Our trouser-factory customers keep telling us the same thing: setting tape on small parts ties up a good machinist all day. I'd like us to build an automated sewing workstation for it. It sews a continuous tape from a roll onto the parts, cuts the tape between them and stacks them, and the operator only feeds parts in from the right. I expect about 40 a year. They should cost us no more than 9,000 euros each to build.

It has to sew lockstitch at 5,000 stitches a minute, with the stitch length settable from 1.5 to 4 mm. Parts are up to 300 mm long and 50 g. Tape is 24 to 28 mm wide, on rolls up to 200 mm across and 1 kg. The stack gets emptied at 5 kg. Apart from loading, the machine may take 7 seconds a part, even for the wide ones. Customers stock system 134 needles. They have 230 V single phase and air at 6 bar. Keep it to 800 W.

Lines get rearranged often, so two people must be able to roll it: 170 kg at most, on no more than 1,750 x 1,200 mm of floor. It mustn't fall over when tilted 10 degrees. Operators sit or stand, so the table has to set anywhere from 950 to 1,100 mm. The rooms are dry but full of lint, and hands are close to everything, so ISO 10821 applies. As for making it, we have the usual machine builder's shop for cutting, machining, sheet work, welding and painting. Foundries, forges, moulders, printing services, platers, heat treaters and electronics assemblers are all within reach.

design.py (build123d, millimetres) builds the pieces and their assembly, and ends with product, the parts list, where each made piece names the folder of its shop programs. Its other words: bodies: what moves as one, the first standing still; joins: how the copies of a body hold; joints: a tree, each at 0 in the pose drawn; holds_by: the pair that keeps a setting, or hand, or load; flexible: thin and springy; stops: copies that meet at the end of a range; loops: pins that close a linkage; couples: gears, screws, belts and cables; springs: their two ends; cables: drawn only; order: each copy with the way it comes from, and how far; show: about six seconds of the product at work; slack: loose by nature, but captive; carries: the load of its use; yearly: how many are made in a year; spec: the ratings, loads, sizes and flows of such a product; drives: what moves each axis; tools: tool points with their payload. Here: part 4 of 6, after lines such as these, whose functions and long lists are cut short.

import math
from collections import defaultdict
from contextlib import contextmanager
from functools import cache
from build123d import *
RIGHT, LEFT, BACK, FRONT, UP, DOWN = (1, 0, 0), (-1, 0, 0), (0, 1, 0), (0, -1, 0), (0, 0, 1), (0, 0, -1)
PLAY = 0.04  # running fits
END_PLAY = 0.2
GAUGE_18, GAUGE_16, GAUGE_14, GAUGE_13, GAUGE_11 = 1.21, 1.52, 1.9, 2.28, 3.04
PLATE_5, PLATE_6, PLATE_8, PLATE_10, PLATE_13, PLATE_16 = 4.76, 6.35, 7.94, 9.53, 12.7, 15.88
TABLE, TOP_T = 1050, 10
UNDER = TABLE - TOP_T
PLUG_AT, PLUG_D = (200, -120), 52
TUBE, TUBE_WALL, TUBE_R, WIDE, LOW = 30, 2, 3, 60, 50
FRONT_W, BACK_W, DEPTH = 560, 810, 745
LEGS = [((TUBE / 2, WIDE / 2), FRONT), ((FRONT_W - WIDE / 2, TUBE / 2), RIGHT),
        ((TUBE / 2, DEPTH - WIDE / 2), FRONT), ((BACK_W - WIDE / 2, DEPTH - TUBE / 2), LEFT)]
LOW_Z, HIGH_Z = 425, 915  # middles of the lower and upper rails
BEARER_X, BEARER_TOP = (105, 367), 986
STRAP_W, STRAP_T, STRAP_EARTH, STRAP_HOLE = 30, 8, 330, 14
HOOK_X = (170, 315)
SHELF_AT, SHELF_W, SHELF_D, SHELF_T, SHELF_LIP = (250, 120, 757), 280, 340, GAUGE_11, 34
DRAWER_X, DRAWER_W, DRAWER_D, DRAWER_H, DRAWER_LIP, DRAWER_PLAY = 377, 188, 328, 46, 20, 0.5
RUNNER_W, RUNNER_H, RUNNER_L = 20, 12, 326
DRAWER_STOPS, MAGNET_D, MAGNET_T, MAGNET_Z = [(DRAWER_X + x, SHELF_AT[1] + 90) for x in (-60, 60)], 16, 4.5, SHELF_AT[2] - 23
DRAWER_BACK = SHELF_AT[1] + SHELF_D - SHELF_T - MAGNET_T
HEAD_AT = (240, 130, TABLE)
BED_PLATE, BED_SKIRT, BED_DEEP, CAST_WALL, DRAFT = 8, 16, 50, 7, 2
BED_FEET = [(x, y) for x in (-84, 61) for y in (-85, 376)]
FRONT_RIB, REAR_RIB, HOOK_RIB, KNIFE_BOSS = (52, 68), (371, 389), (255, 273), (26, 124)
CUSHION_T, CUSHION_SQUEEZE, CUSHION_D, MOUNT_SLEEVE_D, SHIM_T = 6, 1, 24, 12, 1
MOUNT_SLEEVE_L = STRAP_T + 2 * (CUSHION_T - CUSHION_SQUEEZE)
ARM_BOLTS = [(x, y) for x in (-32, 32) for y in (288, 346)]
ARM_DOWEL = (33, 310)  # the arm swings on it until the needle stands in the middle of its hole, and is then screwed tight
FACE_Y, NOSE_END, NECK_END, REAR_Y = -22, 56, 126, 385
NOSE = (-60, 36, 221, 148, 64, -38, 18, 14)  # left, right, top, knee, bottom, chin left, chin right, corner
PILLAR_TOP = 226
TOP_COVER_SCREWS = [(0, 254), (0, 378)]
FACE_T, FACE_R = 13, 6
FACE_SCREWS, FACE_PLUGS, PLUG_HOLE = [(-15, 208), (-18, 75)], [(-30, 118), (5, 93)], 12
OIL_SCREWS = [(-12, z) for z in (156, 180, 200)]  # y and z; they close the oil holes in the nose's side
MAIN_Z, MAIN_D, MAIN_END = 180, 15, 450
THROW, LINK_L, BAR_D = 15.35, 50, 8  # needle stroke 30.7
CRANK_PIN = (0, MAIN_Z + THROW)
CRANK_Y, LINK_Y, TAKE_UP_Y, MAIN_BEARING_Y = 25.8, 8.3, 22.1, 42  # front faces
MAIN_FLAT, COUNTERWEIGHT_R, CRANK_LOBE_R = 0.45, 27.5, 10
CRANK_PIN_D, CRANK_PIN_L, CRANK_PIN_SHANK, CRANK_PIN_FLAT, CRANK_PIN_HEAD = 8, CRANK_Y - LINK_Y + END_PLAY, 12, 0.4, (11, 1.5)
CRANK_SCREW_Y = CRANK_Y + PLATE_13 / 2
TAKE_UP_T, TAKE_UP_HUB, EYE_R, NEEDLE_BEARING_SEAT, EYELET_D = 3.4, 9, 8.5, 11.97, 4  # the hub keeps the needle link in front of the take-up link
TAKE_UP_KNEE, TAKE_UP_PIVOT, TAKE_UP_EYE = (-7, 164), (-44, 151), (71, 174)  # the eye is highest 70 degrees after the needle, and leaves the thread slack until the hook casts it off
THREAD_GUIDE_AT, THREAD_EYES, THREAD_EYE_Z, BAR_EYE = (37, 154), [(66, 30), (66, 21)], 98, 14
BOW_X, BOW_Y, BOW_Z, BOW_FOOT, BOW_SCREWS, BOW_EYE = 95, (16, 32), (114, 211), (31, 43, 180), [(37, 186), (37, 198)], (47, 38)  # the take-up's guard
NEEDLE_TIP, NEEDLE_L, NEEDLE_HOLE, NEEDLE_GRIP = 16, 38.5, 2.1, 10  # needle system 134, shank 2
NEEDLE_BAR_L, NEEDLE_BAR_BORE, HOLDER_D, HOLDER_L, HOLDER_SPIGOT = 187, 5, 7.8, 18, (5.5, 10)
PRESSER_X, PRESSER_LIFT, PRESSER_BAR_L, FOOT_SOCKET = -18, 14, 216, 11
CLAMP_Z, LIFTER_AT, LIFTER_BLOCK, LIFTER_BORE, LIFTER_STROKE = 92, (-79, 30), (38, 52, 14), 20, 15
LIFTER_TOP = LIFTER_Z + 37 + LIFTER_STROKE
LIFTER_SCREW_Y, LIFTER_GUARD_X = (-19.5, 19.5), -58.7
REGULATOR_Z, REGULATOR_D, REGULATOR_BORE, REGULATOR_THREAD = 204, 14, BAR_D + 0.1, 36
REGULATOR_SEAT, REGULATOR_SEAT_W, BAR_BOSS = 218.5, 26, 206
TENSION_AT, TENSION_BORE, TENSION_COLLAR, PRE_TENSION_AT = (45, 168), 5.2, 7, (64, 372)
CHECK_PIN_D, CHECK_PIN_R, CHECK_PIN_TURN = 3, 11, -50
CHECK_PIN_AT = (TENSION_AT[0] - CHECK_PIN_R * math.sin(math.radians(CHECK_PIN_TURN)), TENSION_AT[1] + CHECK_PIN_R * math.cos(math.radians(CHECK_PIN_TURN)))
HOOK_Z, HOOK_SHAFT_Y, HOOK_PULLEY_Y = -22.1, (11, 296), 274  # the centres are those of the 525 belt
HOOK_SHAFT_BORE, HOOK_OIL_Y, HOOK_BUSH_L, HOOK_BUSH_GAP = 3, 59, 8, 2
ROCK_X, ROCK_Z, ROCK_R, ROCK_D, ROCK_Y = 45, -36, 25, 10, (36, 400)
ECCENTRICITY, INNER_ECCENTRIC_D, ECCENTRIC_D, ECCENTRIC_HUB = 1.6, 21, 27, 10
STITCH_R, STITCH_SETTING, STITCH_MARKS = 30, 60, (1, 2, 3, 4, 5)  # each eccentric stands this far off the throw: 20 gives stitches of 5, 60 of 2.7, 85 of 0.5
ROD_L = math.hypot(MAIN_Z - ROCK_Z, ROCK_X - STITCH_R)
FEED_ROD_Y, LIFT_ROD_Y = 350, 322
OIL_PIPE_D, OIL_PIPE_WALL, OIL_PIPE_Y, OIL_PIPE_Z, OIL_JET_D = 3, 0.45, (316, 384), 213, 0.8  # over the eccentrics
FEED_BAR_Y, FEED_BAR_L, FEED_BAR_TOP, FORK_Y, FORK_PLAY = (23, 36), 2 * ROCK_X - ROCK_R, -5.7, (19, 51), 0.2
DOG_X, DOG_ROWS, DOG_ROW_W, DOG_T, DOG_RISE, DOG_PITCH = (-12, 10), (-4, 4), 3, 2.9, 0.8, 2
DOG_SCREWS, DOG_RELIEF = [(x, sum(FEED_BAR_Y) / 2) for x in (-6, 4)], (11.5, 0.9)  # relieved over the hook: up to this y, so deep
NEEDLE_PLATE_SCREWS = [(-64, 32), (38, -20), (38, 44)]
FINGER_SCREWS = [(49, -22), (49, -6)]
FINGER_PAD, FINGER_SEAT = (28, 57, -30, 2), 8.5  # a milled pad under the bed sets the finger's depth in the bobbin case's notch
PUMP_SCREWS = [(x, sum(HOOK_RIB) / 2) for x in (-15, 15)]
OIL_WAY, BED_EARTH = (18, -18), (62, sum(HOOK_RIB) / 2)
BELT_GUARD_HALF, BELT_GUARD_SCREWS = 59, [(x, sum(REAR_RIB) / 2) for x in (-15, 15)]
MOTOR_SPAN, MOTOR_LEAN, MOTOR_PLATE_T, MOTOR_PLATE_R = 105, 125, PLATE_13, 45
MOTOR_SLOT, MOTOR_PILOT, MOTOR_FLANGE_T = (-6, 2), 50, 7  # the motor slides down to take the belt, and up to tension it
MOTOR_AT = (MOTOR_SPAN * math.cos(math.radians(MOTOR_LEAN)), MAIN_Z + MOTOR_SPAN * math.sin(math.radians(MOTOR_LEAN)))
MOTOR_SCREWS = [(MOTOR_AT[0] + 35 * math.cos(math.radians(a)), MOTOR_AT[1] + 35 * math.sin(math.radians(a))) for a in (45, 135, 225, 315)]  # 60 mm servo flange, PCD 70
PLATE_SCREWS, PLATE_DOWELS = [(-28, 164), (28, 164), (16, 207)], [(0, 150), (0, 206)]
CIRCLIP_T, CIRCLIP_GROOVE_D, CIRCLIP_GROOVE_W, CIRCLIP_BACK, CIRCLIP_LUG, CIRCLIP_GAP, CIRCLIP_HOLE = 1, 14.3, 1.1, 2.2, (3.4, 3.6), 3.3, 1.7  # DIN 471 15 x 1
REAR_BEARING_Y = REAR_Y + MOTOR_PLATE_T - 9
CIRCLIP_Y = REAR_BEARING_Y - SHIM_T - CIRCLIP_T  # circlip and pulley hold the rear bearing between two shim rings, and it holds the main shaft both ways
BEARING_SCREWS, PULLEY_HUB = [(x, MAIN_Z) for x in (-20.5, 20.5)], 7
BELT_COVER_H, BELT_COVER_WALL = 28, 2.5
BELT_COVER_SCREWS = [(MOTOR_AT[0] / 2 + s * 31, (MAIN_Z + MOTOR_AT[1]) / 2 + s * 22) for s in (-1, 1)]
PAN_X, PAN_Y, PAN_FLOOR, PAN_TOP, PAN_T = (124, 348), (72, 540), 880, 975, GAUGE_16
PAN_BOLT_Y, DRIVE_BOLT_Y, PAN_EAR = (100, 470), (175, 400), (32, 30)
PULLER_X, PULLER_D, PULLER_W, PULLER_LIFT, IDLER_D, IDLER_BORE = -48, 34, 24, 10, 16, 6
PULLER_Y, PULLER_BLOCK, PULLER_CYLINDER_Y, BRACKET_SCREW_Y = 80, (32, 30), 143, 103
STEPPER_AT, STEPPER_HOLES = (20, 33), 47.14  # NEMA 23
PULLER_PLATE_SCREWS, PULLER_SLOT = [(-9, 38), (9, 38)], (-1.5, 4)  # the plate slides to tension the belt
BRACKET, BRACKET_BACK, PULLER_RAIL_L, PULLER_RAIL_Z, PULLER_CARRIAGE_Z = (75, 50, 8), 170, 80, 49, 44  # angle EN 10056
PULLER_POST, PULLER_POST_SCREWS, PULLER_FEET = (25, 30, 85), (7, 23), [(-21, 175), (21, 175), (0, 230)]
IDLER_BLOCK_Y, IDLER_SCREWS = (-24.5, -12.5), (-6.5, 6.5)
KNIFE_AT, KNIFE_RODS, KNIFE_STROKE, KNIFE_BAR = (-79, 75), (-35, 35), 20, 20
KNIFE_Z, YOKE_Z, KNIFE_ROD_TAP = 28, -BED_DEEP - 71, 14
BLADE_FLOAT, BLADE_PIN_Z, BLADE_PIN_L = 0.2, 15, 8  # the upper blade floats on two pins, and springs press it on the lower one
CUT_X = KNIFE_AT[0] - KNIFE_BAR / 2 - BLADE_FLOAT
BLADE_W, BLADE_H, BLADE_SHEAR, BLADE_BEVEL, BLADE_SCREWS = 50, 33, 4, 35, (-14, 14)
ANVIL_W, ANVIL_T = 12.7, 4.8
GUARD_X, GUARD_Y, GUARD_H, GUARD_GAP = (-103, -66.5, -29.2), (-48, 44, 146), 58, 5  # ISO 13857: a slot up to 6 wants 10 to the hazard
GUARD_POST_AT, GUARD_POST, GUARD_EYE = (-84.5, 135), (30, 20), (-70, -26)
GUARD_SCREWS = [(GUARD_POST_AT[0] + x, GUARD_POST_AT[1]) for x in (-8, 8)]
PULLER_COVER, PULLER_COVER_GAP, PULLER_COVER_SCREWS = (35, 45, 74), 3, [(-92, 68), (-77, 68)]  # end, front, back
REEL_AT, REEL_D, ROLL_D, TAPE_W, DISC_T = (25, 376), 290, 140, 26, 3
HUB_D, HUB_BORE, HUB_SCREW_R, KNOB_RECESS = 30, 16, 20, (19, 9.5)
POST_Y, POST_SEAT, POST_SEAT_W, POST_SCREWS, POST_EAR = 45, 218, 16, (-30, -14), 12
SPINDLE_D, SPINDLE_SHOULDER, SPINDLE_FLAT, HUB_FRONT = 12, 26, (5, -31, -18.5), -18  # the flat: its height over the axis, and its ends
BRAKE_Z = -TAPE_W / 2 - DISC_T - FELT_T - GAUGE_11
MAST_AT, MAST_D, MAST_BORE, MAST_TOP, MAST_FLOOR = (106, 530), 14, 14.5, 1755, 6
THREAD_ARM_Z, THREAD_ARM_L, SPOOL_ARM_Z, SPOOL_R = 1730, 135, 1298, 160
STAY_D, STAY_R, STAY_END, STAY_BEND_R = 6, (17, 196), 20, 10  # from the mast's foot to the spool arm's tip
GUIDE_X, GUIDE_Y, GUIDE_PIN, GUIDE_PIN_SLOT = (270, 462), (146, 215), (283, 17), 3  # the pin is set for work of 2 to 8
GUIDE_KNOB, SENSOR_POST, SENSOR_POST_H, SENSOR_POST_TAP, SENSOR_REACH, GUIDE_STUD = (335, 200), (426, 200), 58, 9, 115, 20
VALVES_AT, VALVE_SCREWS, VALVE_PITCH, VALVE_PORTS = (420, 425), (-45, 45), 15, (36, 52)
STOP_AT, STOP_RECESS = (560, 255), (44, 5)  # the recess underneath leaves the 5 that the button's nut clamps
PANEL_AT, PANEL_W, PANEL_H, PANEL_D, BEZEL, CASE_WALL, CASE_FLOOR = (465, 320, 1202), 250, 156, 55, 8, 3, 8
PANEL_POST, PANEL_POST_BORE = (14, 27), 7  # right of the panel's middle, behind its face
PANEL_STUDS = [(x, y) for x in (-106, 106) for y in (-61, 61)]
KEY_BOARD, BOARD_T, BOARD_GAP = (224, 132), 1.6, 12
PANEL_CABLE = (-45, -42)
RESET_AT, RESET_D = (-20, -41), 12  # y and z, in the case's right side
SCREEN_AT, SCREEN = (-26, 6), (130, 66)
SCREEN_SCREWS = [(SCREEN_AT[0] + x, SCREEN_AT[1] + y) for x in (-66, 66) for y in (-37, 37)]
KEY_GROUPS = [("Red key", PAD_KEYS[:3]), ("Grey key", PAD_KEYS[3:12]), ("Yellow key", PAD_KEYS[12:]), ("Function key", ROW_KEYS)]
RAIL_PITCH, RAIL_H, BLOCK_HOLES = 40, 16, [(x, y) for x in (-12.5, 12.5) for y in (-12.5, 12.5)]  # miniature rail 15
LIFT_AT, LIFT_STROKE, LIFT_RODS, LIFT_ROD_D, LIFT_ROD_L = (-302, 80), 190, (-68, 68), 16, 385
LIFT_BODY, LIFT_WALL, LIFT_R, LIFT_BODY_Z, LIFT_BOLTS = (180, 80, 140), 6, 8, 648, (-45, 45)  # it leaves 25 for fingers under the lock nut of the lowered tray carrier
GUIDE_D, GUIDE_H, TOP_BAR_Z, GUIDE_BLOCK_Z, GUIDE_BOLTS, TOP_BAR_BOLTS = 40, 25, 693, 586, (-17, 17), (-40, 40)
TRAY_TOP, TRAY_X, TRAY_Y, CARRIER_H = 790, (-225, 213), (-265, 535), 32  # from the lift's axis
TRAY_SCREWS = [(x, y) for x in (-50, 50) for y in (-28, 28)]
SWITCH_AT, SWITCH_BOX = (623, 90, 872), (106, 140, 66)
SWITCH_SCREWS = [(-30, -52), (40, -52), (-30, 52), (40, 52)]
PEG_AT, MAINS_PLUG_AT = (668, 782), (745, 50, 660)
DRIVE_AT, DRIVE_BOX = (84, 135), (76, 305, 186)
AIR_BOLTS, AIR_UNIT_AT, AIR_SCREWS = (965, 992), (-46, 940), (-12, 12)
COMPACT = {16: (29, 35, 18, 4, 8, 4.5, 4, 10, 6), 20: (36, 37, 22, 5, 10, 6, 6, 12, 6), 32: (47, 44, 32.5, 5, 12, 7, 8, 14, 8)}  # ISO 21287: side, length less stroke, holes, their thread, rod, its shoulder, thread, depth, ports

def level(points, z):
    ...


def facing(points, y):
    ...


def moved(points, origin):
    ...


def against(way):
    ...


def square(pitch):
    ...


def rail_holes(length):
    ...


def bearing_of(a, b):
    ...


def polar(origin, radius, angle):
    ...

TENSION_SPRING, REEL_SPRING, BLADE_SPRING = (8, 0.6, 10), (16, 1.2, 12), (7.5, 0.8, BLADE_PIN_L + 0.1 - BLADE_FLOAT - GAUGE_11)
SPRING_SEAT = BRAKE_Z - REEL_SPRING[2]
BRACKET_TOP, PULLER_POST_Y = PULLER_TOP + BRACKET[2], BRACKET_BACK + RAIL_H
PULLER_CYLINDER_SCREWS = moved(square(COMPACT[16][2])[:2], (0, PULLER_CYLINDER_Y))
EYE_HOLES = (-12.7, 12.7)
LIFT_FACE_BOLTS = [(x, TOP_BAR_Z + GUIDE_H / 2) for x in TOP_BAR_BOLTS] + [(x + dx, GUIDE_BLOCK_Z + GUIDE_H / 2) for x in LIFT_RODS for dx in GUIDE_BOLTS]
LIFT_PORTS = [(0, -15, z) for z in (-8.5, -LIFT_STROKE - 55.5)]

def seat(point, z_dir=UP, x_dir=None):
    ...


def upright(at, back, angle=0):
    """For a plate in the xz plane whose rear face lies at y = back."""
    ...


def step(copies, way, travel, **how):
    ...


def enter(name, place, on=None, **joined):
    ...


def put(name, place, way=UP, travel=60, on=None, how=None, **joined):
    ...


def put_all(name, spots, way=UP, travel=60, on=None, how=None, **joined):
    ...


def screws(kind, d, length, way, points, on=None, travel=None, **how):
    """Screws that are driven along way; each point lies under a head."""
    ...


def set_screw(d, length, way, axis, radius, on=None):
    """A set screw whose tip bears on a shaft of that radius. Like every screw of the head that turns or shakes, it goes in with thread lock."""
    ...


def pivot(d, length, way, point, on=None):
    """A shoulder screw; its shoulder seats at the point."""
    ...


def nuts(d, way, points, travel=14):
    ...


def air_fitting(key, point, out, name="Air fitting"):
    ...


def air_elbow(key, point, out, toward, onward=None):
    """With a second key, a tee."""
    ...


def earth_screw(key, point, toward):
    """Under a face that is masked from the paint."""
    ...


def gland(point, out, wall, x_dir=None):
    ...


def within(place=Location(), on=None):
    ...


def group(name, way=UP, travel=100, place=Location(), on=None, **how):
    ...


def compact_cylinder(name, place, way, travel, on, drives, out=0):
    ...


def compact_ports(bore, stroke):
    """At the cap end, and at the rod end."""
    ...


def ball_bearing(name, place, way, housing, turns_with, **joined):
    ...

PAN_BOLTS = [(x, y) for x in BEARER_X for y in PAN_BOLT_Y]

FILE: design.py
def build_supplies():
    with within(seat(SWITCH_AT, FRONT)):
        knob = Pos(-3, -4, SWITCH_BOX[2])
        step([enter("Switch box", Location()), enter("Switch plate", knob), enter("Switch handle", knob * Rot(0, 0, 90), "main switch")], UP, 100)
        screws("cap", 5, 12, UP, level(SWITCH_SCREWS, -PLATE_5))
    pivot(10, 50, BACK, (PEG_AT[0], SWITCH_AT[1], PEG_AT[1]))
    put("Mains plug", Pos(MAINS_PLUG_AT), FRONT, 100, "plug")
    with group("air supply", LEFT, 60):
        put("Air plate", Pos(0, 0, AIR_UNIT_AT[1]))
        put("Air unit", upright(AIR_UNIT_AT, 0), FRONT)
        screws("cap", 4, 10, FRONT, [(AIR_UNIT_AT[0] + x, GAUGE_11, AIR_UNIT_AT[1]) for x in AIR_SCREWS])
    screws("hex", 6, 40, RIGHT, [(-GAUGE_11, WIDE / 2, z) for z in AIR_BOLTS])
    nuts(6, RIGHT, [(TUBE, WIDE / 2, z) for z in AIR_BOLTS])
    put_all("Cable hook", [Pos(x, DEPTH - TUBE, LOW_Z) for x in HOOK_X], FRONT)
    screws("hex", 6, 40, BACK, [(x, DEPTH - TUBE - GAUGE_14, LOW_Z) for x in HOOK_X])
    nuts(6, BACK, [(x, DEPTH, LOW_Z) for x in HOOK_X])
    put("Drawer magnet", seat((DRAWER_X, DRAWER_BACK + MAGNET_T, MAGNET_Z), FRONT), FRONT, 12)
    nuts(3, BACK, [(DRAWER_X, SHELF_AT[1] + SHELF_D, MAGNET_Z)])
    track = SHELF_AT[2] - SHELF_T - RUNNER_H + 2
    put("Drawer", Pos(DRAWER_X, DRAWER_BACK - DRAWER_D, track + GAUGE_18 - DRAWER_H), FRONT, 460, "drawer")
    screws("cap", 4, 20, DOWN, level(DRAWER_STOPS, SHELF_AT[2]))
    put("Servo drive", Pos(*DRIVE_AT, BEARER_TOP - TUBE), DOWN)
    screws("hex", 6, 40, DOWN, [(BEARER_X[0], y, BEARER_TOP) for y in DRIVE_BOLT_Y])
    screws("hex", 6, 40, DOWN, level(PAN_BOLTS, BEARER_TOP))
    earth_screw("frame earth", (STRAP_EARTH, HEAD_AT[1] + BED_FEET[1][1], BEARER_TOP), BACK)
    put_all("Cushion", [Pos(*at, BEARER_TOP + STRAP_T - CUSHION_SQUEEZE / 2) for at in moved(BED_FEET, HEAD_AT)])
    put_all("Peel shim", [Pos(*at, TABLE - BED_DEEP - SHIM_T) for at in moved(BED_FEET, HEAD_AT)])


def build_oil_pan():
    ears = BEARER_TOP - TUBE - GAUGE_11
    with group("oil pan", path=[(0, 0, -115), (40, 0, 0), (0, -600, 0)]):  # welded oil-tight
        pan = put("Oil pan", Pos(PAN_X[0], PAN_Y[0], PAN_FLOOR))
        for y, way in ((PAN_Y[0] + 4, FRONT), (PAN_Y[1] - 3, BACK)):
            put("Pan end", upright((PAN_X[0] + PAN_T, PAN_FLOOR + PAN_T), y), way, weld=[pan])
        for x, way in zip(PAN_X, (LEFT, RIGHT)):
            put_all("Pan ear", [seat((x, y, ears), UP, way) for y in PAN_BOLT_Y], way, weld=[pan])
    nuts(6, DOWN, level(PAN_BOLTS, ears))


def build_stacker():
    w, d, _ = LIFT_BODY
    with within(Pos(*LIFT_AT, 0)):
        put("Lift body", seat((-w / 2, (GUIDE_D + d) / 2, LIFT_BODY_Z), RIGHT, UP), FRONT)
        screws("hex", 8, 45, FRONT, [(0, GUIDE_D / 2 + d + TUBE, LIFT_BODY_Z + z) for z in LIFT_BOLTS])
        nuts(8, FRONT, [(0, GUIDE_D / 2 + d - LIFT_WALL, LIFT_BODY_Z + z) for z in LIFT_BOLTS])
        bar = put("Top bar", Pos(0, 0, TOP_BAR_Z), FRONT)
        blocks = put_all("Guide block", [Pos(x, 0, GUIDE_BLOCK_Z) for x in LIFT_RODS], FRONT)
        screws("cap", 5, 45, BACK, facing(LIFT_FACE_BOLTS, -GUIDE_D / 2))
        for x, guide in zip(LIFT_RODS, blocks):
            for z, host in ((GUIDE_BLOCK_Z, guide), (TOP_BAR_Z, bar)):
                put("Lift bush", Pos(x, 0, z), UP, 40, press=[host])
        step([enter("Lift cylinder", Pos(0, 0, TOP_BAR_Z)), enter("Lift piston", Pos(0, 0, TOP_BAR_Z), "tray")], DOWN, 60)
        for k, port in enumerate(LIFT_PORTS):
            air_fitting(f"tray {k}", Vector(port) + Vector(0, 0, TOP_BAR_Z), FRONT, "Large air fitting")
        with within(on="tray"):
            under = TRAY_TOP - TOP_T
            put("Rod nut", seat((0, 0, under - CARRIER_H), DOWN), UP, 25)
            put("Tray carrier", Pos(0, 0, under - CARRIER_H))
            put_all("Lift rod", [Pos(x, 0, under - CARRIER_H - LIFT_ROD_L) for x in LIFT_RODS], DOWN, 200)
            screws("sunk", 8, 50, DOWN, [(x, 0, under) for x in LIFT_RODS])
            put("Tray", Pos(0, 0, under))
            screws("sunk", 6, 20, DOWN, level(TRAY_SCREWS, TRAY_TOP))


def build_top():
    with group("top", UP, 100):
        top = put("Top", Pos(0, 0, UNDER))
        put("Top plug", Pos(*PLUG_AT, UNDER), rests=[top])
        put("Mast foot", Pos(*MAST_AT, TABLE))
        put("Mast", Pos(*MAST_AT, TABLE + MAST_FLOOR))
        put("Large washer M8", seat((*MAST_AT, UNDER), DOWN), DOWN)
        screws("cap", 8, 30, UP, [(*MAST_AT, UNDER - 2)])
        put("Valve terminal", Pos(*VALVES_AT, TABLE))
        screws("cap", 5, 16, UP, [(VALVES_AT[0] + x, VALVES_AT[1], UNDER) for x in VALVE_SCREWS])
        step([enter("Stop switch", Pos(*STOP_AT, TABLE)), enter("Stop button", Pos(*STOP_AT, TABLE), "stop button")], UP, 60)
        put("Stop nut", seat((*STOP_AT, UNDER + STOP_RECESS[1]), DOWN), DOWN)
    screws("sunk", 6, 20, DOWN, level([at for at, _ in LEGS], TABLE))


def crossing(a, ra, b, rb):
    """The point nearer to x = 0 where two circles cross."""
    d = math.dist(a, b)
    turn = math.degrees(math.acos((ra * ra + d * d - rb * rb) / (2 * ra * d)))
    return max((polar(a, ra, bearing_of(a, b) + s * turn) for s in (-1, 1)), key=lambda point: -abs(point[0]))


MAIN, FEED_ROCK, LIFT_ROCK = (0, MAIN_Z), (-ROCK_X, ROCK_Z), (ROCK_X, ROCK_Z)
STUD_AT = (0, CRANK_PIN[1] - LINK_L)
FEED_THROW, LIFT_THROW = (polar(MAIN, 2 * ECCENTRICITY * math.cos(math.radians(STITCH_SETTING)), angle) for angle in (0, 90))  # the shaft turns anticlockwise, seen from the face cover
FEED_PIN, LIFT_PIN = crossing(FEED_ROCK, STITCH_R, FEED_THROW, ROD_L), crossing(LIFT_ROCK, STITCH_R, LIFT_THROW, ROD_L)
BAR_HEEL, BAR_TOE, LINK_FOOT = (-ROCK_X, ROCK_Z + ROCK_R), (ROCK_X - ROCK_R, ROCK_Z + ROCK_R), (ROCK_X - ROCK_R, ROCK_Z)
PULLER_AT, IDLER_AT = (PULLER_X, PULLER_D / 2), (PULLER_X, -IDLER_D / 2)
ROD_ROOM = PLATE_6 + 0.08
PULLER_SPAN = math.dist(PULLER_AT, STEPPER_AT)
TENSION_SEAT, PRE_TENSION_SEAT = seat((NOSE[1], *TENSION_AT), RIGHT), Pos(*PRE_TENSION_AT, PILLAR_TOP + GAUGE_14)
BLADE_PINS = [(y, KNIFE_Z + KNIFE_BAR - BLADE_PIN_Z) for y in BLADE_SCREWS]


def at_y(point, y):
    return point[0], y, point[1]


def along_bearing(angle):
    return at_y(polar((0, 0), 1, angle), 0)


def eccentric_pair(throw):
    """The inner eccentric's centre, and the angles that the two stand at."""
    angle = bearing_of(MAIN, throw)
    return polar(MAIN, ECCENTRICITY, angle + STITCH_SETTING), angle + STITCH_SETTING, angle - STITCH_SETTING


def pulley(name, at, y, run, way, on, bore, screw, length, travel=40):
    """A pulley whose hub ends at y and whose teeth lie toward run; its set screw looks toward screw."""
    put(name, seat(at_y(at, y), run, screw), way, travel, on)
    return lambda: set_screw(4, length, against(screw), Vector(at_y(at, y)) + Vector(run) * (PULLEY_HUB / 2), bore / 2, on)


def build_arm(bed):
    put("Dowel 6 x 18 long", Pos(*ARM_DOWEL, -BED_PLATE + 1), press=[bed])
    arm = put("Arm", Location(), UP, 210)
    screws("cap", 8, 20, UP, level(ARM_BOLTS, -BED_PLATE))
    put("Main needle bearing", seat(at_y(MAIN, MAIN_BEARING_Y), BACK), FRONT, 100, press=[arm])
    put_all("Bar bush", [Pos(x, 0, NOSE[4] + 1) for x in (0, PRESSER_X)], DOWN, 30, press=[arm])
    tighten = pulley("Hook drive pulley", MAIN, HOOK_PULLEY_Y, BACK, UP, "main shaft", MAIN_D, UP, 8, 90)
    put("Hook belt", upright(MAIN, HOOK_PULLEY_Y + PULLEY_HUB + 12, -90), how={"in_place": "threaded"})  # on fixed centres, as sewing heads have it; to change it, the main shaft is drawn forward
    with group("main shaft", FRONT, 480, on="main shaft"):
        put("Main shaft", seat(at_y(MAIN, CRANK_Y), BACK))
        put("Crank", upright(MAIN, CRANK_Y + PLATE_13, 90), FRONT, 30)
        set_screw(6, 12, UP, at_y(MAIN, CRANK_Y + PLATE_13 / 2), MAIN_D / 2 - MAIN_FLAT)
    tighten()
    put("Bar bush", Pos(0, 0, REGULATOR_SEAT - 15), UP, 30, press=[arm])
    for throw, y in ((FEED_THROW, FEED_ROD_Y), (LIFT_THROW, LIFT_ROD_Y)):  # a key reaches these under the top cover
        centre, inner, outer = eccentric_pair(throw)
        aside = (END_PLAY + ECCENTRIC_HUB) / 2
        set_screw(5, 8, against(along_bearing(inner)), at_y(MAIN, y + PLATE_6 + aside), MAIN_D / 2, "main shaft")
        set_screw(5, 8, against(along_bearing(outer)), at_y(centre, y - aside), (INNER_ECCENTRIC_D - PLAY) / 2, "main shaft")
    put("Belt guard", Pos(0, 0, -BED_DEEP), DOWN)
    screws("button", 4, 8, UP, level(BELT_GUARD_SCREWS, -BED_DEEP - GAUGE_16))
    earth_screw("head earth", (*BED_EARTH, -BED_DEEP), FRONT)
    return arm


def eyelets(host, way, points, on=None):
    put_all("Eyelet", [seat(point, way) for point in points], way, 8, on, glue=[host])


def build_tension(check_spring=False):
    """Along z, on a stud that is screwed in."""
    discs = TENSION_COLLAR + 2
    put("Tension stud", Location())
    if check_spring:
        put("Check spring", Rot(0, 0, CHECK_PIN_TURN))
    put("Tension disc", seat((0, 0, discs), DOWN))
    put("Tension disc", Pos(0, 0, discs))
    put("Tension spring", Pos(0, 0, discs + 2))
    put("Tension nut", Pos(0, 0, discs + 2 + TENSION_SPRING[2]))
    put("Thin nut M4", Pos(0, 0, discs + 2 + TENSION_SPRING[2] + 9.2))


def build_needle_end(arm):
    """The needle bearings are packed with grease."""
    back = TAKE_UP_Y + TAKE_UP_T
    with group("take-up", RIGHT, 110, on="take-up"):
        take_up = put("Take-up lever", upright(CRANK_PIN, back))
        put("Needle bearing", seat(at_y(CRANK_PIN, back), FRONT), FRONT, 20, press=[take_up])
        eyelets(take_up, FRONT, [at_y(TAKE_UP_EYE, TAKE_UP_Y)])
        put("Dowel 4 x 8 long", seat(at_y(TAKE_UP_KNEE, back), FRONT), FRONT, 20, press=[take_up])
    put("Take-up link", upright(TAKE_UP_PIVOT, TAKE_UP_Y - 0.12, bearing_of(TAKE_UP_PIVOT, TAKE_UP_KNEE)), FRONT, 60, "take-up link")
    pivot(5, 5, BACK, at_y(TAKE_UP_PIVOT, TAKE_UP_Y))
    with group("needle link", on="needle link", path=[(0, 0, -2), (0, -60, 0)]):
        link = put("Needle link", upright(CRANK_PIN, LINK_Y + PLATE_8, -90))
        for name, at in (("Needle bearing", CRANK_PIN), ("Link bush", STUD_AT)):
            put(name, seat(at_y(at, LINK_Y - 0.03), BACK), FRONT, 20, press=[link])
    put("Crank pin", seat(at_y(CRANK_PIN, CRANK_Y), FRONT), FRONT, 32, "main shaft")
    set_screw(5, 6, RIGHT, at_y(CRANK_PIN, CRANK_SCREW_Y), CRANK_PIN_D / 2 - CRANK_PIN_FLAT, "main shaft")
    put("Hole plug", seat((NOSE[0], CRANK_SCREW_Y, CRANK_PIN[1]), LEFT), LEFT, 20, press=[arm])
    with within(on="needle bar"):
        butt = NEEDLE_TIP + NEEDLE_L
        put("Needle stud", seat(at_y(STUD_AT, 0), BACK), FRONT)
        with group("needle bar", UP, 200):
            bar = put("Needle bar", Pos(0, 0, butt - NEEDLE_GRIP + HOLDER_L))
            put("Needle holder", Pos(0, 0, butt - NEEDLE_GRIP), DOWN, 20, press=[bar])
        set_screw(5, 5, BACK, at_y(STUD_AT, 0), BAR_D / 2)
        put("Needle", Pos(0, 0, NEEDLE_TIP), DOWN, 12)
        set_screw(3, 3, LEFT, (0, 0, butt - NEEDLE_GRIP / 2), 1)
    with within(Pos(PRESSER_X, 0, 0), "presser"):
        put("Presser clamp", Pos(0, 0, CLAMP_Z), how={"path": [(LIFTER_AT[0] - PRESSER_X, LIFTER_AT[1], 0), (-30, 0, 0)]})
        put("Presser spring", Pos(0, 0, CLAMP_Z + PLATE_10), FRONT, on="frame", how={"path": [(0, 0, 140)]})
        with group("presser foot", path=[(0, 0, 0.2), (0, -40, 0)]):
            foot = put("Presser foot", Pos(0, 0, DOG_RISE))
            put("Finger guard", Pos(0, 0, DOG_RISE + 6), FRONT, 14, glue=[foot])  # retaining compound, which leaves the sole hard
        put("Presser bar", Pos(0, 0, DOG_RISE + FOOT_SOCKET), UP, 230)
        set_screw(3, 3, BACK, (0, 0, DOG_RISE + FOOT_SOCKET + 5), BAR_D / 2)
        set_screw(4, 5, BACK, (0, 0, CLAMP_Z + PLATE_10 / 2), BAR_D / 2)
        with group("regulator", UP, 40, on="frame"):
            put("Regulator", Pos(0, 0, REGULATOR_Z))
            put("Regulator nut", seat((0, 0, REGULATOR_SEAT), UP, BACK), DOWN, 30)
    with within(Pos(*LIFTER_AT, LIFTER_TOP)):
        w, _, h = LIFTER_BLOCK
        with group("presser lifter", LEFT, 40):
            put("Lifter block", Location())
            compact_cylinder("Presser", seat((0, 0, 0), DOWN), DOWN, 30, "frame", "presser", PRESSER_LIFT)
            screws("cap", 5, 20, DOWN, level(square(COMPACT[LIFTER_BORE][2])[:2], h))
            with within(seat((0, 0, 0), DOWN)):
                air_fitting("presser", compact_ports(LIFTER_BORE, LIFTER_STROKE)[1], FRONT)  # air only lifts; the other port breathes
        screws("cap", 5, 45, RIGHT, [(-w / 2, y, h / 2) for y in LIFTER_SCREW_Y])
    put("Lifter guard", Pos(0, 0, CLAMP_Z), FRONT, 50, "presser")
    screws("cap", 6, 20, UP, [(*LIFTER_AT, CLAMP_Z - GAUGE_16)], "presser")
    cover = put("Face cover", upright((0, 0), FACE_Y), FRONT)
    screws("sunk", 4, 20, BACK, facing(FACE_SCREWS, FACE_Y - FACE_T))
    put_all("Hole plug", [seat(at, FRONT) for at in facing(FACE_PLUGS, FACE_Y - FACE_T)], FRONT, press=[cover])
    screws("button", 4, 6, LEFT, [(NOSE[1], *at) for at in OIL_SCREWS])
    with group("thread guide", RIGHT, 60):
        eyelets(put("Thread guide", Pos(NOSE[1], 0, 0)), UP, level(THREAD_EYES, THREAD_EYE_Z))
    screws("button", 4, 10, LEFT, [(NOSE[1] + GAUGE_11, *THREAD_GUIDE_AT)])
    with group("take-up guard", RIGHT, 70):
        eyelets(put("Take-up guard", Pos(NOSE[1], 0, 0)), UP, [(*BOW_EYE, BOW_Z[1])])
    screws("button", 4, 8, LEFT, [(NOSE[1] + GAUGE_16, *at) for at in BOW_SCREWS])
    put("Dowel 3 x 12 long", seat((NOSE[1] - 5.2, *CHECK_PIN_AT), RIGHT), RIGHT, 20, press=[arm])
    with within(TENSION_SEAT):
        build_tension(check_spring=True)


def build_guards():
    x, y = GUARD_EYE
    put("Guard post", Pos(*GUARD_POST_AT, 0))
    with group("knife guard", FRONT, 220):
        guard = put("Knife guard", Location())
        put("Guard wall", seat((GUARD_X[1] - GAUGE_16 / 2, 0, 0), RIGHT, BACK), DOWN, weld=[guard])
        put_all("Clinch nut M4", [seat(at, DOWN) for at in level(PULLER_COVER_SCREWS, GUARD_H - GAUGE_16)], DOWN, 10, press=[guard])
        photocell(seat((x, y, GUARD_H), UP, FRONT), 16)
        nuts(3, DOWN, [(x, y + dy, GUARD_H - GAUGE_16) for dy in EYE_HOLES])
    screws("cap", 5, 65, DOWN, level(GUARD_SCREWS, GUARD_H))
    put("Puller cover", Location(), RIGHT, 160)
    screws("button", 4, 6, DOWN, level(PULLER_COVER_SCREWS, GUARD_H + GAUGE_16))


def build_feed(bed):
    gap, bar_back = 0.12, FEED_BAR_Y[1]
    cranks = (bar_back + FORK_PLAY, bar_back + 5)
    for rock, front in zip((FEED_ROCK, LIFT_ROCK), cranks):
        put("Rock bush", seat(at_y(rock, front + PLATE_10 + gap), BACK), FRONT, 25, press=[bed])
        put("Rock bush", seat(at_y(rock, ROCK_Y[1] - ROCK_D - gap), FRONT), BACK, 25, press=[bed])
    for way in (FRONT, BACK):
        put("Hook bush", seat((0, HOOK_OIL_Y + way[1] * HOOK_BUSH_GAP / 2, HOOK_Z), way), way, 25, press=[bed])
    air_elbow("hook oil", (0, HOOK_OIL_Y, -BED_DEEP), DOWN, RIGHT)
    put("Bar bush", seat((0, HOOK_PULLEY_Y - gap, HOOK_Z), FRONT), FRONT, 25, press=[bed])
    with group("feed bar", path=[(0, -6, 0), (0, 0, -70)]):
        put("Feed bar", Pos(0, 0, FEED_BAR_TOP - PLATE_10), on="feed bar")
        crank = put("Feed crank", upright(FEED_ROCK, cranks[0] + PLATE_10, 90), DOWN, on="feed rock")
        put("Dowel 5 x 32 long", seat(at_y(BAR_HEEL, FORK_Y[0]), BACK), FRONT, 40, "feed rock", press=[crank])
        put("Lift link", upright(LINK_FOOT, cranks[1] - gap, 90), BACK, on="lift link")
        pivot(5, 5, FRONT, at_y(BAR_TOE, bar_back), "feed bar")
        put("Rock crank", upright(LIFT_ROCK, cranks[1] + PLATE_10, 180), BACK, on="lift rock")
        pivot(5, 5, BACK, at_y(LINK_FOOT, cranks[1]), "lift rock")
    for name, rock, throw, pin, y, front, turn in (("feed", FEED_ROCK, FEED_THROW, FEED_PIN, FEED_ROD_Y, cranks[0], -90), ("lift", LIFT_ROCK, LIFT_THROW, LIFT_PIN, LIFT_ROD_Y, cranks[1], 90)):
        face, angle, (centre, inner, outer) = y + ROD_ROOM, bearing_of(rock, pin), eccentric_pair(throw)
        with within(on=f"{name} rock"):
            with group(f"{name} rod", DOWN, 290):
                put("Outer eccentric", seat(at_y(throw, y - END_PLAY / 2), BACK, along_bearing(outer)), on="main shaft")
                put("Feed rod", upright(throw, y + PLATE_6, bearing_of(throw, pin)), BACK, 20, f"{name} rod")
                put("Inner eccentric", upright(centre, y + PLATE_6 + END_PLAY / 2, inner), BACK, 30, "main shaft")
                put("Stitch crank", upright(rock, face + PLATE_10, angle), BACK)
                pivot(5, 6.5, BACK, at_y(pin, face))
            put("Rock shaft", seat(at_y(rock, ROCK_Y[0]), BACK), BACK, 380)
            for way, back in ((angle, face), (angle - turn, face), (90, front), (180, front)):
                set_screw(5, 5, along_bearing(way), at_y(rock, back + PLATE_10 / 2), ROCK_D / 2)
            put("Rock collar", seat(at_y(rock, ROCK_Y[1] - ROCK_D), BACK, DOWN), BACK)
            set_screw(5, 5, UP, at_y(rock, ROCK_Y[1] - ROCK_D / 2), ROCK_D / 2)
    with within(on="hook shaft"):
        hook, collar = (0, HOOK_Z), HOOK_OIL_Y - HOOK_BUSH_GAP / 2 - HOOK_BUSH_L - gap - BAR_D
        step([enter("Oil pump", Location(), "frame"), enter("Pump rotor", seat(at_y(hook, HOOK_RIB[0] - 11), BACK))], DOWN, 60)
        screws("cap", 4, 12, UP, level(PUMP_SCREWS, -BED_DEEP - 6), "frame")
        tighten = pulley("Hook pulley", hook, HOOK_PULLEY_Y, BACK, DOWN, "hook shaft", BAR_D, DOWN, 5, 60)
        put("Shaft collar", seat(at_y(hook, collar), BACK, DOWN), DOWN)
        with group("hook shaft", FRONT, 420):
            put("Hook shaft", seat(at_y(hook, HOOK_SHAFT_Y[0]), BACK))
            screws("set", 4, 6, FRONT, [at_y(hook, HOOK_SHAFT_Y[1])])
        tighten()
        set_screw(4, 4, UP, at_y(hook, collar + BAR_D / 2), BAR_D / 2)
        set_screw(4, 4, LEFT, at_y(hook, HOOK_RIB[0] - 24.5), BAR_D / 2)
        step([enter("Hook", seat(at_y(hook, 0), BACK, DOWN)), enter("Bobbin case", seat(at_y(hook, 0), BACK), "frame")], FRONT, 0, path=[(0, -13, 0), (0, 0, -60)])
        set_screw(4, 4, UP, at_y(hook, 16), BAR_D / 2)
    put("Position finger", Pos(0, 0, -FINGER_SEAT - GAUGE_13), how={"path": [(0, -8, 0), (0, 0, -60)]})
    screws("button", 4, 8, UP, level(FINGER_SCREWS, -FINGER_SEAT - GAUGE_13))
    put("Feed dog", Pos(0, 0, FEED_BAR_TOP), on="feed bar", travel=12)
    screws("sunk", 3, 10, DOWN, level(DOG_SCREWS, FEED_BAR_TOP + DOG_T), "feed bar")
    with group("needle plate", UP, 25):
        put("Idler block", Pos(PULLER_X, 0, 0))
        put("Idle roller", seat(at_y(IDLER_AT, 0), BACK), BACK, on="idle roller")
        pivot(6, 25, FRONT, at_y(IDLER_AT, IDLER_BLOCK_Y[1]))
        put("Needle plate", Pos(0, 0, -GAUGE_13))
        screws("sunk", 3, 8, DOWN, [(PULLER_X + x, sum(IDLER_BLOCK_Y) / 2, 0) for x in IDLER_SCREWS])
    screws("sunk", 3, 8, DOWN, level(NEEDLE_PLATE_SCREWS, 0))
    put("Slide plate", Pos(0, 0, -GAUGE_13), rests=[bed])


def build_knife(bed):
    rods = [(KNIFE_AT[0], KNIFE_AT[1] + y) for y in KNIFE_RODS]
    put_all("Rock bush", [Pos(*at, -16) for at in rods], UP, 25, press=[bed])
    put_all("Rock bush", [Pos(*at, -BED_DEEP) for at in rods], DOWN, 25, press=[bed])
    put("Lower blade", Pos(CUT_X, 0, -ANVIL_T))
    screws("sunk", 4, 16, DOWN, [(CUT_X + ANVIL_W / 2, y, 0) for y in BLADE_SCREWS])
    cylinder = seat((*KNIFE_AT, -BED_DEEP), DOWN, FRONT)
    compact_cylinder("Knife", cylinder, DOWN, 40, "frame", "knife")
    screws("cap", 5, 75, UP, level(moved(square(COMPACT[32][2]), KNIFE_AT), -BED_DEEP - COMPACT[32][1] - KNIFE_STROKE))
    with within(cylinder):
        for k, port in enumerate(compact_ports(32, KNIFE_STROKE)):
            air_fitting(f"knife {k}", port, FRONT, "Large air fitting")
    put("Reed switch", cylinder * Pos(COMPACT[32][0] / 2, 0, 18), FRONT, 4, clamp=["Knife cylinder-1"])
    with within(on="knife"):
        with group("knife", UP, 150):
            put("Knife holder", Pos(KNIFE_AT[0], 0, KNIFE_Z))
            put_all("Knife rod", [Pos(*at, YOKE_Z) for at in rods], DOWN)
            screws("cap", 5, 30, DOWN, level(rods, KNIFE_Z + KNIFE_BAR))
            put("Upper blade", seat((CUT_X, 0, KNIFE_Z + KNIFE_BAR), LEFT, FRONT), LEFT)
            put_all("Blade spring", [seat((CUT_X - GAUGE_11, *at), LEFT) for at in BLADE_PINS], LEFT)
            for at in BLADE_PINS:
                pivot(5, BLADE_PIN_L, RIGHT, (CUT_X + BLADE_FLOAT, *at))
        put("Knife yoke", Pos(*KNIFE_AT, YOKE_Z - PLATE_13), DOWN)
        screws("cap", 5, 25, UP, level(rods, YOKE_Z - PLATE_13))
        screws("cap", 8, 25, UP, [(*KNIFE_AT, YOKE_Z - PLATE_13)])

def build_puller():
    half, back = PULLER_W / 2, PULLER_Y + PULLER_BLOCK[1]
    with within(Pos(PULLER_X, 0, 0)):
        with group("puller stand", UP, 40):
            put("Puller post", Pos(0, PULLER_POST_Y, PLATE_6))
            step([enter("Puller rail", upright((0, PULLER_RAIL_Z), PULLER_POST_Y, 90)), enter("Puller carriage", upright((0, PULLER_CARRIAGE_Z), PULLER_POST_Y, 90), "puller carriage")], FRONT, 40)
            for z, shift in zip(rail_holes(PULLER_RAIL_L), (20, -10)):
                screws("cap", 3, 12, BACK, [(0, PULLER_POST_Y - 5.5, PULLER_RAIL_Z + z)], travel=20, aside={"Puller carriage-1": [0, 0, shift]})
            put("Puller bracket", seat((0, BRACKET_BACK, BRACKET_TOP), DOWN), FRONT, on="puller carriage")
            screws("cap", 3, 12, BACK, facing(moved(BLOCK_HOLES, (0, PULLER_CARRIAGE_Z)), BRACKET_BACK - BRACKET[2]), "puller carriage")
            cylinder = seat((0, PULLER_CYLINDER_Y, PLATE_6), UP, BACK)
            compact_cylinder("Puller", cylinder, DOWN, 40, "frame", "puller carriage", LIFTER_STROKE - PULLER_LIFT)
            screws("cap", 4, 16, DOWN, [(0, PULLER_CYLINDER_Y, BRACKET_TOP)], "puller carriage")
            put("Puller base", Location(), DOWN)
            screws("sunk", 4, 12, UP, level(PULLER_CYLINDER_SCREWS, 0))
            screws("sunk", 5, 16, UP, [(0, PULLER_POST_Y + y, 0) for y in PULLER_POST_SCREWS])
            with within(cylinder):
                for k, port in enumerate(compact_ports(16, LIFTER_STROKE)):
                    air_elbow(f"puller {k}", port, FRONT, RIGHT)
        screws("button", 4, 12, DOWN, level(PULLER_FEET, PLATE_6))
    with group("puller", FRONT, 40, on="puller carriage"):
        housing = put("Puller block", Pos(PULLER_X, PULLER_Y, 0))
        with group("puller shaft", FRONT, 60):  # the front bearing is pressed on the bare shaft, and then into the block by its outer ring
            spindle = put("Puller shaft", seat(at_y(PULLER_AT, -half), BACK), on="puller")
            ball_bearing("Puller bearing", seat(at_y(PULLER_AT, PULLER_Y), BACK), BACK, housing, "puller", press=[spindle])
        ball_bearing("Puller bearing", seat(at_y(PULLER_AT, back), FRONT), BACK, housing, "puller", press=[spindle])  # by both rings at once, with the shaft's front end on the anvil
        put("Puller plate", upright((PULLER_X, 0), PULLER_Y), FRONT)
        screws("button", 4, 12, BACK, facing(moved(PULLER_PLATE_SCREWS, (PULLER_X, 0)), PULLER_Y - PLATE_5))
        motor = upright(STEPPER_AT, PULLER_Y)
        step([enter("Stepper motor", motor), enter("Stepper rotor", motor, "stepper rotor")], BACK, 40)
        screws("cap", 4, 10, FRONT, facing(moved(square(STEPPER_HOLES), STEPPER_AT), PULLER_Y + 5), travel=65)
        with within(on="puller"):
            put("Puller spacer", seat(at_y(PULLER_AT, PULLER_Y), FRONT), FRONT, 100)
            put("Puller spacer", seat(at_y(PULLER_AT, back), BACK), BACK)
            put("Shaft collar", seat(at_y(PULLER_AT, back + 6), BACK, UP), BACK)
            set_screw(4, 4, DOWN, at_y(PULLER_AT, back + 6 + BAR_D / 2), BAR_D / 2)
            pulley("Puller pulley", PULLER_AT, PULLER_Y - 6, FRONT, FRONT, "puller", BAR_D, DOWN, 5, 100)()
            pulley("Stepper pulley", STEPPER_AT, PULLER_Y - 6, FRONT, FRONT, "stepper rotor", 6.35, UP, 4)()
            put("Puller belt", upright(PULLER_AT, PULLER_Y - 6 - PULLEY_HUB - 2, bearing_of(PULLER_AT, STEPPER_AT)), on="puller carriage", how={"in_place": "threaded"})
            put("Puller roller", seat(at_y(PULLER_AT, 0), BACK, UP), FRONT)
            set_screw(4, 5, DOWN, at_y(PULLER_AT, half + 4.5), BAR_D / 2)
    screws("cap", 4, 16, DOWN, [(PULLER_X + x, BRACKET_SCREW_Y, BRACKET_TOP) for x, _ in PULLER_PLATE_SCREWS], "puller carriage")


def photocell(place, length, flipped=False):
    put("Photocell", place * (seat((0, 0, 11), DOWN) if flipped else Location()), tuple((Rot(place.orientation) * Pos(UP)).position), 20)
    with within(place):
        screws("cap", 3, length, DOWN, [(x, 0, 11) for x in EYE_HOLES])


def build_motor_drive(arm):
    back, hubs = REAR_Y + MOTOR_PLATE_T, REAR_Y + MOTOR_PLATE_T + 1
    with group("oil pipe", BACK, 80):
        pipe = put("Oil pipe", seat((0, OIL_PIPE_Y[0], OIL_PIPE_Z), BACK, DOWN), glue=[arm])  # retaining compound
        put("Dowel 2 x 8 long", seat((0, OIL_PIPE_Y[1], OIL_PIPE_Z), FRONT), BACK, 20, glue=[pipe])
    with group("top cover", UP, 60):  # on liquid gasket, like the motor plate
        put("Top cover", Pos(0, 0, PILLAR_TOP))
        with within(PRE_TENSION_SEAT):
            build_tension()
        nuts(4, DOWN, [(*PRE_TENSION_AT, PILLAR_TOP)])
    screws("button", 4, 8, DOWN, level(TOP_COVER_SCREWS, PILLAR_TOP + GAUGE_14))
    put_all("Dowel 5 x 20 long", [seat(at_y(at, REAR_Y - 10), BACK) for at in PLATE_DOWELS], BACK, press=[arm])
    behind = lambda y: seat(at_y(MAIN, y), BACK, LEFT)
    put("Circlip", behind(CIRCLIP_Y), BACK, 70, "main shaft", snap=["Main shaft-1"])
    put("Shim ring", behind(CIRCLIP_Y + CIRCLIP_T), BACK, 70, "main shaft")
    plate = put("Motor plate", behind(REAR_Y), BACK, 90)
    screws("cap", 6, 25, FRONT, facing(PLATE_SCREWS, back))
    ball_bearing("Main bearing", behind(REAR_BEARING_Y), BACK, plate, "main shaft", press=["Main shaft-1"])
    put_all("Large washer M4", [seat(at, BACK) for at in facing(BEARING_SCREWS, back)], BACK, 20)
    screws("button", 4, 8, FRONT, facing(BEARING_SCREWS, back + 1))
    motor = seat(at_y(MOTOR_AT, REAR_Y), BACK)
    step([enter("Servo motor", motor), enter("Servo rotor", motor, "servo rotor")], FRONT, 50)
    screws("cap", 4, 25, BACK, facing(MOTOR_SCREWS, REAR_Y - MOTOR_FLANGE_T), travel=110)
    put("Shim ring", behind(back), BACK, 70, "main shaft")
    pulley("Main pulley", MAIN, hubs, BACK, BACK, "main shaft", MAIN_D - 2 * MAIN_FLAT, DOWN, 6, 70)()
    pulley("Motor pulley", MOTOR_AT, hubs, BACK, BACK, "servo rotor", 14, UP, 6)()
    put("Motor belt", upright(MAIN, hubs + PULLEY_HUB + 12, MOTOR_LEAN), how={"in_place": "threaded"})  # with the motor at the bottom of its slots
    put_all("Washer M4", [seat(at, BACK) for at in facing(MOTOR_SCREWS, back)], BACK, 30)
    nuts(4, BACK, facing(MOTOR_SCREWS, back + 0.8), 30)
    put("Belt cover", behind(back), BACK, 70)
    screws("cap", 4, 35, FRONT, facing(BELT_COVER_SCREWS, back + BELT_COVER_H))
    wheel = back + BELT_COVER_H + 2
    put("Handwheel", seat(at_y(MAIN, wheel), BACK), BACK, on="main shaft")
    set_screw(5, 6, LEFT, at_y(MAIN, wheel + 5.5), MAIN_D / 2, "main shaft")


def build_head():
    with within(Pos(HEAD_AT)):
        with group("head", path=[(0, 0, 30), (2, 0, 0), (0, 0, 200)]):
            bed = put("Bed", Location())
            build_feed(bed)
            build_knife(bed)
            build_puller()
            arm = build_arm(bed)
            build_needle_end(arm)
            build_guards()
            build_motor_drive(arm)
        under = -BED_DEEP - SHIM_T - MOUNT_SLEEVE_L  # each bolt is drawn tight on its sleeve, and the strap floats between two cushions
        put_all("Mount sleeve", [Pos(*at, under) for at in BED_FEET], DOWN, 25)
        put_all("Cushion", [Pos(*at, under - CUSHION_SQUEEZE / 2) for at in BED_FEET], DOWN, 15)
        put_all("Large washer M8", [seat(at, DOWN) for at in level(BED_FEET, under)], DOWN, 15)
        screws("hex", 8, 35, UP, level(BED_FEET, under - 2))


def build_reel():
    half = TAPE_W / 2
    with within(Pos(HEAD_AT)):
        with group("reel stand"):
            put("Reel post", upright((0, POST_SEAT), POST_Y + PLATE_13 / 2))
            with within(seat(at_y(REEL_AT, 0), BACK)):
                put("Reel spindle", Location(), DOWN)
                with group("reel", DOWN, 90, on="reel"):
                    hub = put("Reel hub", Location())
                    put("Reel bush", Pos(0, 0, SPINDLE_SHOULDER - 12), UP, 20, press=[hub])
                    put("Reel bush", Pos(0, 0, HUB_FRONT + 0.5), DOWN, 20, press=[hub])
                    put("Reel flange", Pos(0, 0, half), DOWN)
                    screws("sunk", 4, 12, UP, [(*polar((0, 0), HUB_SCREW_R, a), half) for a in (90, 210, 330)])
        screws("cap", 5, 20, DOWN, [(x, POST_Y, POST_SEAT + POST_EAR) for x in POST_SCREWS])
        put("Tape", Location(), how={"in_place": "threaded"})
        with within(seat(at_y(REEL_AT, 0), BACK)):
            put("Front disc", Pos(0, 0, -half - DISC_T), DOWN, on="reel")
            with group("reel brake", DOWN, 60):
                washer = put("Brake washer", Pos(0, 0, BRAKE_Z))
                put("Felt washer", Pos(0, 0, BRAKE_Z + GAUGE_11), glue=[washer])
            put("Reel spring", Pos(0, 0, SPRING_SEAT), DOWN)
            put("Reel knob", Pos(0, 0, SPRING_SEAT), DOWN)
            put("Lock nut", seat((0, 0, SPRING_SEAT - 12), DOWN), DOWN)
    with within(Pos(*MAST_AT, 0) * Rot(0, 0, 180)):
        put("Spool stay", Pos(0, 0, TABLE), UP, 20)
        for name, z, height, way in (("Spool arm", SPOOL_ARM_Z, PLATE_10, BACK), ("Mast collar", THREAD_ARM_Z - MAST_D, MAST_D, LEFT), ("Thread arm", THREAD_ARM_Z, PLATE_10, BACK)):
            put(name, Pos(0, 0, z), UP, MAST_TOP - z + 10)
            set_screw(5, 6, way, (0, 0, z + height / 2), MAST_D / 2)
        set_screw(4, 6, LEFT, (STAY_R[1], 0, SPOOL_ARM_Z + PLATE_10 / 2), STAY_D / 2)
        plate = put("Spool plate", Pos(SPOOL_R, 0, SPOOL_ARM_Z + PLATE_10))
        put("Spool pin", Pos(SPOOL_R, 0, SPOOL_ARM_Z + PLATE_10 + GAUGE_16))
        put("Thread cone", Pos(SPOOL_R, 0, SPOOL_ARM_Z + PLATE_10 + GAUGE_16), UP, 100, rests=[plate])


def build_guides():
    with group("edge guide", path=[(0, 0, 1), (90, 0, 0)]):
        put("Edge guide", Pos(GUIDE_X[0], GUIDE_Y[0], TABLE))
        put("Guide pin", upright((GUIDE_PIN[0], TABLE + GUIDE_PIN[1]), GUIDE_Y[0]), FRONT)
        nuts(5, BACK, [(GUIDE_PIN[0], GUIDE_Y[0] + GAUGE_16, TABLE + GUIDE_PIN[1])])
    put("Guide bar", Pos(*GUIDE_KNOB, UNDER), DOWN, 20)
    put("Clamp knob", Pos(*GUIDE_KNOB, TABLE + GAUGE_16))
    with within(Pos(*SENSOR_POST, TABLE + GAUGE_16)):
        put("Sensor post", Location())
        arm = Pos(0, 0, SENSOR_POST_H) * Rot(0, 0, 212)
        put("Sensor arm", arm, UP, 20)
        screws("button", 4, 10, DOWN, [(0, 0, SENSOR_POST_H + GAUGE_11)])
        photocell(arm * Pos(SENSOR_REACH - EYE_HOLES[1], 0, GAUGE_11), 14)


def build_panel():
    x, y = PANEL_AT[0] + PANEL_POST[0], PANEL_AT[1] + PANEL_POST[1]
    put("Panel post", Pos(x, y, TABLE))
    with group("panel", UP, 60, seat(PANEL_AT, FRONT)):
        front = -1 - BOARD_GAP
        put("Panel case", Location())
        put("Panel nut", Pos(PANEL_POST[0], CASE_FLOOR - PANEL_H / 2, -PANEL_POST[1]), how={"path": [(0, 20, 0), (0, 0, 70)]})
        gland((*PANEL_CABLE, -PANEL_D), DOWN, CASE_WALL)
        put("Reset button", seat((PANEL_W / 2, *RESET_AT), RIGHT), RIGHT, 30)
        put("Reset nut", seat((PANEL_W / 2 - CASE_WALL, *RESET_AT), LEFT), LEFT, 22)
        with group("key board", UP, 30):
            board = put("Key board", Pos(0, 0, front - BOARD_T))
            for name, keys in KEY_GROUPS:
                put_all(name, [Pos(*at, front) for at in keys], solder=[board])
            put("Display", Pos(*SCREEN_AT, front))
            screws("button", 3, 6, UP, level(SCREEN_SCREWS, front - BOARD_T))
        with group("panel face", UP, 30):
            face = put("Panel face", Pos(0, 0, -1 - GAUGE_16))
            put_all("Standoff M3", [seat(at, DOWN) for at in level(PANEL_STUDS, -1)], UP, 20, press=[face])
        screws("cap", 3, 50, UP, level(PANEL_STUDS, -PANEL_D))
    put("Large washer M6", seat((x, y, UNDER), DOWN), DOWN)
    screws("cap", 6, 100, UP, [(x, y, UNDER - 1.6)])
